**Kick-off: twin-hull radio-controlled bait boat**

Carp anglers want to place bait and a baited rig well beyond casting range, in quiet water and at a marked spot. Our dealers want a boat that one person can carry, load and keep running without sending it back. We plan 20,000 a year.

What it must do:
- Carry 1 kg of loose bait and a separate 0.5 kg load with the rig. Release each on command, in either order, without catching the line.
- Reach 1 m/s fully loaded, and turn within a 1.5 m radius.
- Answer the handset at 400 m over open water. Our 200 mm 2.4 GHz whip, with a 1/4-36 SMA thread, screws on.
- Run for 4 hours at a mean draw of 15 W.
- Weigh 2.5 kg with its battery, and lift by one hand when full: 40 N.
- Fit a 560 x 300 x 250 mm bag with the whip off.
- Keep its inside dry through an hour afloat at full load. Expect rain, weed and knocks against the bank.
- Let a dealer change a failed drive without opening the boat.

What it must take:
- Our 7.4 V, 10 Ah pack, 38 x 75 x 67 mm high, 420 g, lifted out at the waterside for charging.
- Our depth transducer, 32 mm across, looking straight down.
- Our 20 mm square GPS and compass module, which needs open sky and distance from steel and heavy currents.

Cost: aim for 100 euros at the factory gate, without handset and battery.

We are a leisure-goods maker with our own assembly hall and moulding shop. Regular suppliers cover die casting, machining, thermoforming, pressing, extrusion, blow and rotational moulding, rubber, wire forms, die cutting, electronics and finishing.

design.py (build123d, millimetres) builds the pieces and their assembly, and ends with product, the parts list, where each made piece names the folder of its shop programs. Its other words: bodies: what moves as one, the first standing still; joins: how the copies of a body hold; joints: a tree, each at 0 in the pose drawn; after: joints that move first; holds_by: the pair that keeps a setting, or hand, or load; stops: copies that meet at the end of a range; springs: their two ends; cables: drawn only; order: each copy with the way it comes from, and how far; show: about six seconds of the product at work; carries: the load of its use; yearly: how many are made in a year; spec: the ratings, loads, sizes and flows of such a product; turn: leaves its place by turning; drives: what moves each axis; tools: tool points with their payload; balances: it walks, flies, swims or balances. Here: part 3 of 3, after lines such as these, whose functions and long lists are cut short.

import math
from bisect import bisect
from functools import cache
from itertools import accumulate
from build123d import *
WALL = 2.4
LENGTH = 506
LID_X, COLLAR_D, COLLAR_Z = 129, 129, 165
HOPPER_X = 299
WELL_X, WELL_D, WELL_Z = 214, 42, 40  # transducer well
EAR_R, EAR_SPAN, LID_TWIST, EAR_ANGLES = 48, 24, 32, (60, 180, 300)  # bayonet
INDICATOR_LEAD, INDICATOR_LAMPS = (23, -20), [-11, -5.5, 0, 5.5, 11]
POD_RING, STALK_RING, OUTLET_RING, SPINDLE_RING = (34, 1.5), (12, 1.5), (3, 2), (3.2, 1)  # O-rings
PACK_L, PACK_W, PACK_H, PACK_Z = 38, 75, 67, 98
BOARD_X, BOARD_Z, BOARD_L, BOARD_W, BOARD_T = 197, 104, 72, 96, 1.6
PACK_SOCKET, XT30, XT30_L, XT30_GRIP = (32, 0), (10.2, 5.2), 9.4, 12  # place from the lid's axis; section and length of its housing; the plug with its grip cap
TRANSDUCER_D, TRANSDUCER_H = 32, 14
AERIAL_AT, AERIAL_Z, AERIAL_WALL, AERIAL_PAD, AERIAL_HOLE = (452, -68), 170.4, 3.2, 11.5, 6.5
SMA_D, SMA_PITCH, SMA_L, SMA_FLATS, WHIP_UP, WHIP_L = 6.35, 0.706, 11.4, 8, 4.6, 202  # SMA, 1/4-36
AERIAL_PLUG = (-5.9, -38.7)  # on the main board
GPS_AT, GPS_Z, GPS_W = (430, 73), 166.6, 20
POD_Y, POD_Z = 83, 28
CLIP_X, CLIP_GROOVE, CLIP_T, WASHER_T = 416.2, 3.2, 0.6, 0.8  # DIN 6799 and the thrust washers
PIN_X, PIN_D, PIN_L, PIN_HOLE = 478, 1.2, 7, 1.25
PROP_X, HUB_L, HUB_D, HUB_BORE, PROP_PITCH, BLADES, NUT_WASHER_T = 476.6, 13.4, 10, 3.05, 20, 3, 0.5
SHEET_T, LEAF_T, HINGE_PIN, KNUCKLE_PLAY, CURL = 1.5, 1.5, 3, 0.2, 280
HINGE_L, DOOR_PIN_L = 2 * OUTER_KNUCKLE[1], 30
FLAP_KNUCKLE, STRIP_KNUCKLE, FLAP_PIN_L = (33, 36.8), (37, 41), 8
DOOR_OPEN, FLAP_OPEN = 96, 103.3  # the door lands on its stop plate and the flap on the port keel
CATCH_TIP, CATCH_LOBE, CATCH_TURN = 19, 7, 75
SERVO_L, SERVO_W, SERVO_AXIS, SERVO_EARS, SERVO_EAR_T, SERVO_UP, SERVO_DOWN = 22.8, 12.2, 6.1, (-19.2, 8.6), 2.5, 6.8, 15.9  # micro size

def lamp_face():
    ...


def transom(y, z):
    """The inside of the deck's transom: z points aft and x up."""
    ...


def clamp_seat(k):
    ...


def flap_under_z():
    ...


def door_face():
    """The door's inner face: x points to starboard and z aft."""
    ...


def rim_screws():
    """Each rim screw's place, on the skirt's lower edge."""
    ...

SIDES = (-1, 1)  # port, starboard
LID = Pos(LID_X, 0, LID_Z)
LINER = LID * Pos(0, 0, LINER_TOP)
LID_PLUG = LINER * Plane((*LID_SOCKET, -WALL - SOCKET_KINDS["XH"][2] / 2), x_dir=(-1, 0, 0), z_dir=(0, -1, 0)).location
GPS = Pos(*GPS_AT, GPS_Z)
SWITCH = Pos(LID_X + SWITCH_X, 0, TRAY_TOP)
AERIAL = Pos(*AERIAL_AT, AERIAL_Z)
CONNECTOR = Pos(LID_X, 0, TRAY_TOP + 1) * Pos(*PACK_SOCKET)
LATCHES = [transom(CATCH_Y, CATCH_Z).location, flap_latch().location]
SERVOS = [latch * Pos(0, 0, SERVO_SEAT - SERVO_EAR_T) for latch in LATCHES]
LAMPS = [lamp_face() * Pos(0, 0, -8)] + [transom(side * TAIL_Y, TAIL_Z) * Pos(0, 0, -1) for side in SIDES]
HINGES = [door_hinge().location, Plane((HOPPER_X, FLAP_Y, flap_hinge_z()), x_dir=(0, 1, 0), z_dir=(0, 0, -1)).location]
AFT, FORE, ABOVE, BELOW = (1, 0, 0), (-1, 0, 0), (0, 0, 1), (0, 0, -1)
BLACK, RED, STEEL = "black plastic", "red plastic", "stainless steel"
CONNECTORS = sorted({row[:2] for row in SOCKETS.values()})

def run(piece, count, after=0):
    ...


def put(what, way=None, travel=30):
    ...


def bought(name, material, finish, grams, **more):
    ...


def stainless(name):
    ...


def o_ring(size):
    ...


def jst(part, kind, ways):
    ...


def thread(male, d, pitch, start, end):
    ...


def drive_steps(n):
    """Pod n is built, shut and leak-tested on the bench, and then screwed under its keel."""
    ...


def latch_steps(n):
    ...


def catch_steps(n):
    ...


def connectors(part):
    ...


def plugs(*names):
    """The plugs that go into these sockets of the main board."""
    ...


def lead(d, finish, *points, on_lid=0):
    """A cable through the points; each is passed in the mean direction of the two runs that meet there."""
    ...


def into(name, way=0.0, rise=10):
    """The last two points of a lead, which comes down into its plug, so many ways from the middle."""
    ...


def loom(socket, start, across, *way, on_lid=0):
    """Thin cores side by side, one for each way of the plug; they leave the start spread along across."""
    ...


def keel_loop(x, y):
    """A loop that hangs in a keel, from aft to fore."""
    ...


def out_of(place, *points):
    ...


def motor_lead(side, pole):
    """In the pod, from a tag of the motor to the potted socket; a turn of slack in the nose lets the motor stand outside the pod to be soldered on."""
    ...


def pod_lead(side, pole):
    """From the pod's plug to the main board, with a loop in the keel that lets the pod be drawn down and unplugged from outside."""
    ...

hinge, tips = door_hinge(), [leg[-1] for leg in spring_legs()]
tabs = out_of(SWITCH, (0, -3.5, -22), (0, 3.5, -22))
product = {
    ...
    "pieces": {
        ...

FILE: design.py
        "Aerial": bought("flexible 2.4 GHz whip aerial 200 mm, 5 dBi, SMA", "TPE over brass", "black rubber", 16, threads=[thread(False, SMA_D, SMA_PITCH, (0, 0, 0), (0, 0, SMA_L - AERIAL_WALL - WHIP_UP))]),
        "Aerial socket": bought("SMA bulkhead socket, sealed, with a coaxial lead and U.FL plug", "brass", "brass", 3.4, threads=[thread(True, SMA_D, SMA_PITCH, (0, 0, SMA_L), (0, 0, 1))]),
        "Aerial nut": bought("SMA bulkhead nut 1/4-36", "brass", "brass", 0.45, threads=[thread(False, SMA_D, SMA_PITCH, (0, 0, 0), (0, 0, 2.2))]),
        "Bow lamp": {"bought": "LED 5", "finish": "white plastic"},
        "Tail lamp": {"bought": "LED 5", "finish": RED},
        **{f"{part} {kind}{ways}": jst(part, kind, ways) for part in ("Socket", "Plug") for kind, ways in CONNECTORS},
        **{f"{place} {part.lower()}": jst(part, "XH", 2) for place in ("Pod", "Lid") for part in ("Socket", "Plug")},
        "Stalk potting": bought("two-part epoxy potting resin", "epoxy", BLACK, 0.4),
        **{f"{end} bush": bought("flanged sintered bush 4 x 8 x 8, flange 12 x 2", "sintered bronze", "bronze", 2.82) for end in ("Fore", "Aft")},
        **{f"{end} seal": bought("rotary lip seal 4 x 8 x 2, NBR", "rubber NBR", "black rubber", 0.1) for end in ("Fore", "Aft")},
        **{f"{place} O-ring": o_ring(POD_RING) for place in ("Pod", "Cap")},
        "Outlet O-ring": o_ring(OUTLET_RING),
        "Stalk O-ring": o_ring(STALK_RING),
        "Spindle O-ring": o_ring(SPINDLE_RING),
        **{f"{place} screw": stainless("TAPPING 2.2x8") for place in ("Rim", "Strip")},
        **{f"{place} screw": stainless("TAPPING 2.2x13") for place in ("Outlet", "Cap")},
        **{f"{place} screw": stainless("TAPPING 2.2x6.5") for place in ("Liner", "Indicator")},
        **{f"{place} screw": stainless("TAPPING 2.9x9.5") for place in ("Board", "Tray")},
        "Pod screw": stainless("TAPPING 2.9x38"),
        "Guard screw": stainless("TAPPING 2.9x25"),
        "Servo screw": stainless("TAPPING 2x8"),
        # Machine screws come with a nylon patch, which locks and seals the thread and doesn't crack ABS
        "Motor screw": stainless("ISO7045 M2.5x4"),
        "Catch screw": stainless("ISO7045 M2.5x5"),
        **{f"{place} screw": stainless("ISO7045 M3x10") for place in ("Clamp", "Hinge")},
        "Shaft clip": stainless(f"DIN6799 {CLIP_GROOVE}"),
        **{f"{end} washer": stainless("ISO7089 M4") for end in ("Fore", "Aft")},
        "Nut washer": stainless("ISO7089 M3"),
        "Propeller nut": stainless("ISO10511 M3"),
        "Rivet": stainless(f"RIVET 3x{SHEET_T + LEAF_T:g}"),
        "Door pin": stainless(f"ISO2338 {HINGE_PIN}x{DOOR_PIN_L}"),
        "Flap pin": stainless(f"ISO2338 {HINGE_PIN}x{FLAP_PIN_L}"),
        "Drive pin": stainless(f"ISO2338 {PIN_D}x{PIN_L}"),
    },
    "bodies": {
        "frame": ["Hull-1", "Deck-1"],
        **{f"{side} propeller": [f"{hand} propeller-1", *[f"{piece}-{n}" for piece in ("Motor shaft", "Coupling", "Propeller shaft", "Shaft clip", "Fore washer", "Aft washer", "Drive pin", "Nut washer", "Propeller nut")]]
           for n, side, hand in ((1, "port", "Left"), (2, "starboard", "Right"))},
        **{f"{what} catch": [f"{piece}-{n}" for piece in ("Catch", "Catch screw", "Catch spindle", "Spindle O-ring", "Servo output")] for n, what in ((1, "door"), (2, "flap"))},
        "door": ["Door-1", "Door leaf-1", *run("Rivet", 2)],
        "flap": ["Flap-1", "Flap leaf-1", *run("Rivet", 2, 2)],
        "lid": ["Lid-1", "Window-1", "Lid seal-1", "Lid liner-1", "Indicator board-1", "Lid socket-1", "Lid plug-1", "Battery pad-1", *run("Liner screw", 3), *run("Indicator screw", 2)],
        "rocker": ["Switch rocker-1"],
    },
    "joins": [
        ["Window-1", "Lid-1", "glue"], ["Lid seal-1", "Lid-1", "glue"], ["GPS module-1", "Deck-1", "glue"], ["Battery pad-1", "Lid liner-1", "glue"], ["Lid socket-1", "Lid liner-1", "glue"], ["Depth transducer-1", "Hull-1", "glue"],
        ["Lamp lens-1", "Deck-1", "glue"], ["Bow lamp-1", "Lamp lens-1", "glue"], ["Tail lamp-1", "Deck-1", "glue"], ["Tail lamp-2", "Deck-1", "glue"],
        ["Servo bracket-1", "Deck-1", "glue"], ["Servo bracket-2", "Hull-1", "glue"], ["Grip-1", "Strap-1", "overmould"],
        ["Main switch-1", "Battery tray-1", "snap"], ["Battery socket-1", "Battery tray-1", "glue"],
        ["Door pin-1", "Wall leaf-1", "crimp"], ["Flap pin-1", "Flap strip-1", "crimp"], ["Flap pin-2", "Flap strip-1", "crimp"],
        *[[piece, "Deck-1", "glue"] for piece in ("Nut strip-1", "Backing plate-1", "Backing plate-2", "Aerial socket-1")],  # bedded in sealant, which holds them and closes their holes
        *[[f"{end} {piece}-{n}", f"Pod cap-{n}", "press"] for end in ("Fore", "Aft") for piece in ("bush", "seal") for n in (1, 2)],
        *[[f"Coupling-{n}", f"Motor shaft-{n}", "press"] for n in (1, 2)],
        *[[f"Stalk potting-{n}", f"{piece}-{n}", "glue"] for piece in ("Motor pod", "Pod socket") for n in (1, 2)],
        *[[socket, "Main board-1", "solder"] for socket in connectors("Socket")],
        *[[f"{place} plug-{n}", f"{place} socket-{n}", "press"] for place, n in (("Battery", 1), ("Lid", 1), ("Pod", 1), ("Pod", 2))],
        *[[plug, socket, "press"] for plug, socket in zip(connectors("Plug"), connectors("Socket"))],
    ],
    "joints": [
        {"name": "port propeller", "type": "hinge", "on": "frame", "moves": "port propeller", "at": (PROP_X, -POD_Y, POD_Z), "axis": AFT},
        {"name": "starboard propeller", "type": "hinge", "on": "frame", "moves": "starboard propeller", "at": (PROP_X, POD_Y, POD_Z), "axis": FORE},
        *[{"name": name, "type": "hinge", "on": "frame", "moves": name, "at": latch.position, "axis": -Plane(latch).z_dir, "range": [0, CATCH_TURN]} for name, latch in zip(("door catch", "flap catch"), LATCHES)],
        # The spring opens the door and its weight the flap; a hand shuts each again, and then its servo turns the catch back
        {"name": "door", "type": "hinge", "on": "frame", "moves": "door", "at": hinge.origin, "axis": hinge.y_dir, "range": [0, DOOR_OPEN], "after": {"door catch": CATCH_TURN}, "holds_by": ["Catch-1", "Door-1"]},
        {"name": "flap", "type": "hinge", "on": "frame", "moves": "flap", "at": HINGES[1].position, "axis": FORE, "range": [0, FLAP_OPEN], "after": {"flap catch": CATCH_TURN}, "holds_by": ["Catch-2", "Flap-1"]},
        # A bayonet: at the end of this turn its ears pass the notches, and the lid lifts off, to be laid by on its lead or unplugged
        {"name": "lid", "type": "hinge", "on": "frame", "moves": "lid", "at": LID.position, "axis": ABOVE, "range": [0, LID_TWIST + 1], "holds_by": ["Lid seal-1", "Deck-1"]},
        {"name": "main switch", "type": "hinge", "on": "frame", "moves": "rocker", "at": SWITCH.position, "axis": FORE, "range": [0, 20], "holds_by": ["Switch rocker-1", "Main switch-1"]},
    ],
    "stops": [
        {"joint": "door", "at": DOOR_OPEN, "between": ["Door leaf-1", "Stop plate-1"]},
        {"joint": "flap", "at": FLAP_OPEN, "between": ["Flap-1", "Hull-1"]},
        *[{"joint": "lid", "at": angle, "between": ["Lid liner-1", "Deck-1"]} for angle in (0, LID_TWIST + 1)],
    ],
    "springs": [{"copy": "Door spring-1", "from": ["frame", hinge.from_local_coords(tips[0])], "to": ["door", hinge.from_local_coords(tips[1])]}],
    "drives": [
        *[{"joint": f"{side} propeller", "by": [f"Motor-{n}", f"Motor shaft-{n}"], "rated": 0.01, "peak": 0.016, "speed": 36000} for n, side in ((1, "port"), (2, "starboard"))],
        *[{"joint": f"{what} catch", "by": [f"Servo-{n}", f"Servo output-{n}"], "rated": 0.06, "peak": 0.18, "speed": 600} for n, what in ((1, "door"), (2, "flap"))],
    ],

    "tools": [{"on": "Flap-1", "at": (HOPPER_X, 0, flap_under_z() + SHEET_T), "payload_kg": 1}, {"on": "Deck-1", "at": (475, 0, 112), "payload_kg": 0.5}],
    "carries": [{"on": ["Flap-1"], "newtons": 10}],
    # Supply rails
    #   7.4 V: pack (10 Ah, own protection) > XT30 plug and socket > main switch > J1 > 8 A fuse; 2 A on average, 3.4 A at full speed, 5 A at most.
    #     Port motor: bridge U2, J2, red and black 0.33 mm2 (AWG 22), the pod's plug. Starboard motor: bridge U3, J3, likewise.
    #     Each motor gives 8 mN m an ampere and takes 1.5 A at 6000 rpm. Its bridge limits it to 2.2 A; the controller reads that current and
    #     the bridges' fault line, and stops a motor that weed holds at the limit for two seconds.
    #   5 V, 2 A: step-down converter U4.
    #     Door servo: J4, three cores. Flap servo: J5, three cores (0.8 A each at stall).
    #     Bow lamp: J6, tail lamps: J7 and J8, each switched by a transistor, two cores.
    #     Depth transducer: J10, four cores. GPS and compass: J11, six cores.
    #   3.3 V, 0.5 A: regulator U5, for the radio controller U1, which stops both bridges when the link is lost; a coaxial lead runs to the whip's socket.
    #   Charge indicator in the lid: 7.4 V after the fuse and a resettable 0.2 A one, J9, two cores to the plug under the lid.
    # The leads to the deck hang in loops, so that it can be held 120 above the hull to plug them in; at the lamps they are set in the glue.
    "cables": [
        # The pack's leads are long enough to lift it out while it is still plugged in
        *[lead(1.8, colour, (LID_X - 4 - x, PACK_W / 2, 158), (LID_X - 4 - x, 45, 155), (LID_X - 2 - x, 50 + x, 144), (138, 53 + x, 124 + x), (150, 48 + x, 130), (156 + x, 38, 150), (160 + x, 22, 164),
               *out_of(CONNECTOR, (x, 10, XT30_GRIP + 7.8), (x, 3, XT30_GRIP + 6), (x, 0, XT30_GRIP + 1), (x, 0, XT30_GRIP))) for colour, x in ((RED, -2.5), (BLACK, 2.5))],
        lead(1.8, RED, *out_of(CONNECTOR, (-2.5, 0, -XT30_L - 3), (-2.5, 0.5, -15), (-3.5, 4, -21)), (154.5, 15, 124), (152.5, 30, 120), (146, 44, 116), (129, 48, 116), (108, 44, 116), (98, 28, 115), (94, 13, 115), (94, 4.5, 120.5), tabs[1]),
        lead(1.8, RED, tabs[0], (94, -3.5, 120), (93, 4, 111), (95, 30, 111), (106, 47, 112), (129, 53, 113), (150, 58, 126), (174, 52, 137), *into("J1", -0.5)),
        lead(1.8, BLACK, *out_of(CONNECTOR, (2.5, 0, -XT30_L - 3), (3, 0, -15), (8, 2, -21), (15, 9, -21)), (180, 30, 135), *into("J1", 0.5)),
        *[way(side, pole) for way in (motor_lead, pod_lead) for side in SIDES for pole in (-1, 1)],
        *loom("J4", out_of(SERVOS[0], (SERVO_AXIS, 0, -12), (SERVO_AXIS + 1, 0.2, -12), (SERVO_AXIS + 4.2, 3.5, -12), (SERVO_AXIS + 4, 9, -13)), (1.2, 0, 0), (455, -82, 157), (442, -82, 150), (390, -80, 140), (335, -92, 134), *keel_loop(285, -97), (243, -78, 138), (229, -50, 139)),
        *loom("J5", out_of(SERVOS[1], (SERVO_AXIS, 0, -12), (SERVO_AXIS + 8, 0, -12)), (1.2, 0, 0), (363, 52, 119), (345, 70, 126), (262, 80, 138), (226, 62, 152), (216, 14, 151), (222, -8, 138)),
        *loom("J6", out_of(LAMPS[0], (0, 0, -4), (0, 0, -10)), (0, 2.5, 0), (66, 14, 127), (100, 52, 124), (132, 80, 108), (150, 86, 66), (172, 86, 48), (188, 84, 74), (176, 72, 110), (160, 50, 118), (157, 30, 124), (163, 18, 128)),
        *loom("J7", out_of(LAMPS[1], (0, 0, -4), (0, 0, -12)), (0, 0, 2.5), (466, -90, 122), (458, -96, 84), (434, -96, 66), (408, -96, 82), (394, -92, 114), (350, -76, 118), (282, -63, 116), (244, -54, 118), (230, -42, 128)),
        *loom("J8", out_of(LAMPS[2], (0, 0, -4), (0, 0, -12)), (0, 0, 2.5), (400, 89, 128), (335, 96, 124), *keel_loop(285, 97), (238, 74, 126), (229, 47, 130)),
        *[lead(1.1, colour, *out_of(LINER * Pos(*INDICATOR_LEAD), (0, 1.8 * pole, 0), (0, 1.8 * pole, -2.5), (-3, 3 + 2.2 * pole, -5.3), (-8 - pole, 7.5 + 1.2 * pole, -5.3)), *out_of(LID_PLUG, (1.25 * pole, 0, -2.5), (1.25 * pole, 0, 0)), on_lid=6)
          for colour, pole in ((BLACK, -1), (RED, 1))],
        *loom("J9", out_of(LID_PLUG, (0, 0, 9.8), (0, 0, 15)), (-2.5, 0, 0), (139, -45, 163), (140, -58, 140), (140, -78, 104), (150, -84, 62), (170, -86, 44), (190, -86, 66), (190, -76, 112), (188, -50, 140), (192, 0, 146),
              (186, 24, 146), (172, 29, 138), on_lid=2),
        *loom("J10", out_of(Pos(WELL_X, 0, WELL_Z + WALL + TRANSDUCER_H), (0, 0, 5), (0, 0, 20)), (0, 1.15, 0), (212, 0, 89), (196, -2, 97), (168, -6, 97), (155.5, -6, 104), (155, -6, 118), (161, -3, 127)),
        *loom("J11", out_of(GPS, (-GPS_W / 2, 0, -6.5), (-GPS_W / 2 - 6, 0, -7)), (0, 1.25, 0), (395, 77, 150), (350, 84, 138), (330, 86, 112), (318, 88, 76), (306, 100, 40), (285, 100, 22), (258, 102, 50), (244, 100, 104), (226, 80, 136),
              (208, 50, 152), (203, 6, 156), (184, -18, 150), (170, -18, 136)),
        lead(1.13, "grey plastic", *out_of(AERIAL, (0, 0, -AERIAL_WALL - 8), (0, 0, -AERIAL_WALL - 14)), (448, -70, 130), (444, -74, 90), (426, -74, 64), (404, -72, 70), (388, -68, 98), (366, -62, 106), (300, -62, 104), (262, -62, 90),
             (244, -62, 50), (226, -64, 34), (208, -62, 52), (200, -62, 96), *out_of(Pos(BOARD_X, 0, BOARD_Z + BOARD_T) * Pos(*AERIAL_PLUG), (0, -14, 3.5), (0, 0, 3))),
    ],
    "order": [
        put("Hull-1"), *drive_steps(1), *drive_steps(2), *latch_steps(2), put("@latch 2", ABOVE, 60), put("Depth transducer-1", ABOVE, 100),
        {"group": "board", "steps": [put("Main board-1"), put(connectors("Socket"), ABOVE)]},
        put("@board", ABOVE), put(run("Board screw", 4), ABOVE),
        put(plugs("J2", "J3", "J5", "J9", "J10"), ABOVE),  # the far end of the lid's lead is laid in the tray, under the hatch
        {"group": "tray", "steps": [put("Battery tray-1"), put(["Main switch-1", "Switch rocker-1"], ABOVE), put("Battery socket-1", ABOVE)]},
        put("@tray", ABOVE, 60), put(run("Tray screw", 2), ABOVE, 60), put(plugs("J1"), ABOVE),
        *latch_steps(1),
        {"group": "door", "steps": [put("Door leaf-1"), put("Wall leaf-1", -hinge.x_dir), put("Door spring-1", hinge.z_dir - hinge.x_dir), put("Door pin-1", hinge.y_dir), put("Door-1", hinge.z_dir),
                                    put(run("Rivet", 2), door_face().z_dir)]},
        {"group": "handle", "steps": [put("Strap-1"), put("Grip-1", ABOVE)]},
        {"group": "deck", "steps": [
            put("Deck-1"), put("Lamp lens-1", lamp_face().z_dir), put("Bow lamp-1", -lamp_face().z_dir, 14), put(run("Tail lamp", 2), -transom(0, 0).z_dir, 14),
            {"put": ["@latch 1"], "path": [-12 * transom(0, 0).z_dir, (0, 0, -90)]},
            put("@handle", ABOVE, 60),
            *[step for k in (0, 1) for step in (put(f"Strap clamp-{k + 1}", clamp_seat(k).z_dir), put(f"Backing plate-{k + 1}", BELOW, 90), put(run("Clamp screw", 2, 2 * k), clamp_seat(k).z_dir))],
            put(["Aerial socket-1", "GPS module-1"], BELOW, 60), put("Aerial nut-1", ABOVE), {"put": ["Nut strip-1"], "path": [-6 * hinge.z_dir, (0, 0, -90)]},
            put("Stop plate-1", hinge.z_dir), {"put": ["@door"], "path": [2 * hinge.z_dir, 40 * hinge.x_dir]}, put(run("Hinge screw", 2), hinge.z_dir, 14), *catch_steps(1)]},
        put("Hull seal-1", ABOVE), put("Outlet gasket-1", ABOVE, 60), put(run("Outlet O-ring", 4), ABOVE),
        put(plugs("J4", "J6", "J7", "J8", "J11"), ABOVE),  # while the deck is held above the hull
        put("@deck", ABOVE, 100), put(run("Rim screw", len(rim_screws())), BELOW, 130), put(run("Outlet screw", 4), BELOW),
        put(run("Weed guard", 2), AFT, 110), put(run("Guard screw", 4), AFT, 120),
        {"group": "flap", "steps": [put("Flap-1"), put("Flap leaf-1", BELOW), put(run("Rivet", 2, 2), BELOW), put("Flap strip-1", (0, -1, 0)), put("Flap pin-1", FORE), put("Flap pin-2", AFT)]},
        put("@flap", BELOW, 90), put(run("Strip screw", 2), BELOW), *catch_steps(2),
        put("Battery pack-1", ABOVE, 90), put("Battery plug-1", ABOVE, 40),
        {"group": "liner", "steps": [put("Lid liner-1"), put("Indicator board-1", ABOVE), put(run("Indicator screw", 2), ABOVE), put(["Battery pad-1", "Lid socket-1"], BELOW)]},
        {"group": "lid", "steps": [put("Lid-1"), put("Window-1", BELOW), put("Lid seal-1", BELOW), put("@liner", BELOW), put(run("Liner screw", 3), BELOW), put("Lid plug-1", (0, -1, 0), 10)]},
        put("@lid", ABOVE, 40) | {"turn": {"at": LID.position, "axis": ABOVE, "angle": LID_TWIST}}, put("Aerial-1", ABOVE),
    ],
    "show": [
        {"light": True, "seconds": 0.3},
        {"move": {"port propeller": 2160, "starboard propeller": 2160}, "seconds": 1.5, "steady": True},
        {"move": {"flap catch": CATCH_TURN}, "seconds": 0.4},
        {"move": {"flap": FLAP_OPEN}, "seconds": 0.7},
        {"move": {"port propeller": 3240, "starboard propeller": 1080}, "seconds": 1, "steady": True},
        {"move": {"door catch": CATCH_TURN}, "seconds": 0.4},
        {"move": {"door": DOOR_OPEN}, "seconds": 0.7},
        {"move": {"port propeller": 4680, "starboard propeller": 2520}, "seconds": 1, "steady": True},
    ],
    "spec": {
        "size": [LENGTH, 267, None], "grams": 2500, "volts": 7.4, "watts": 15, "run_hours": 4,
        "loads": [{"on": "Grip-1", "newtons": 40, "way": ABOVE}],
    },
}
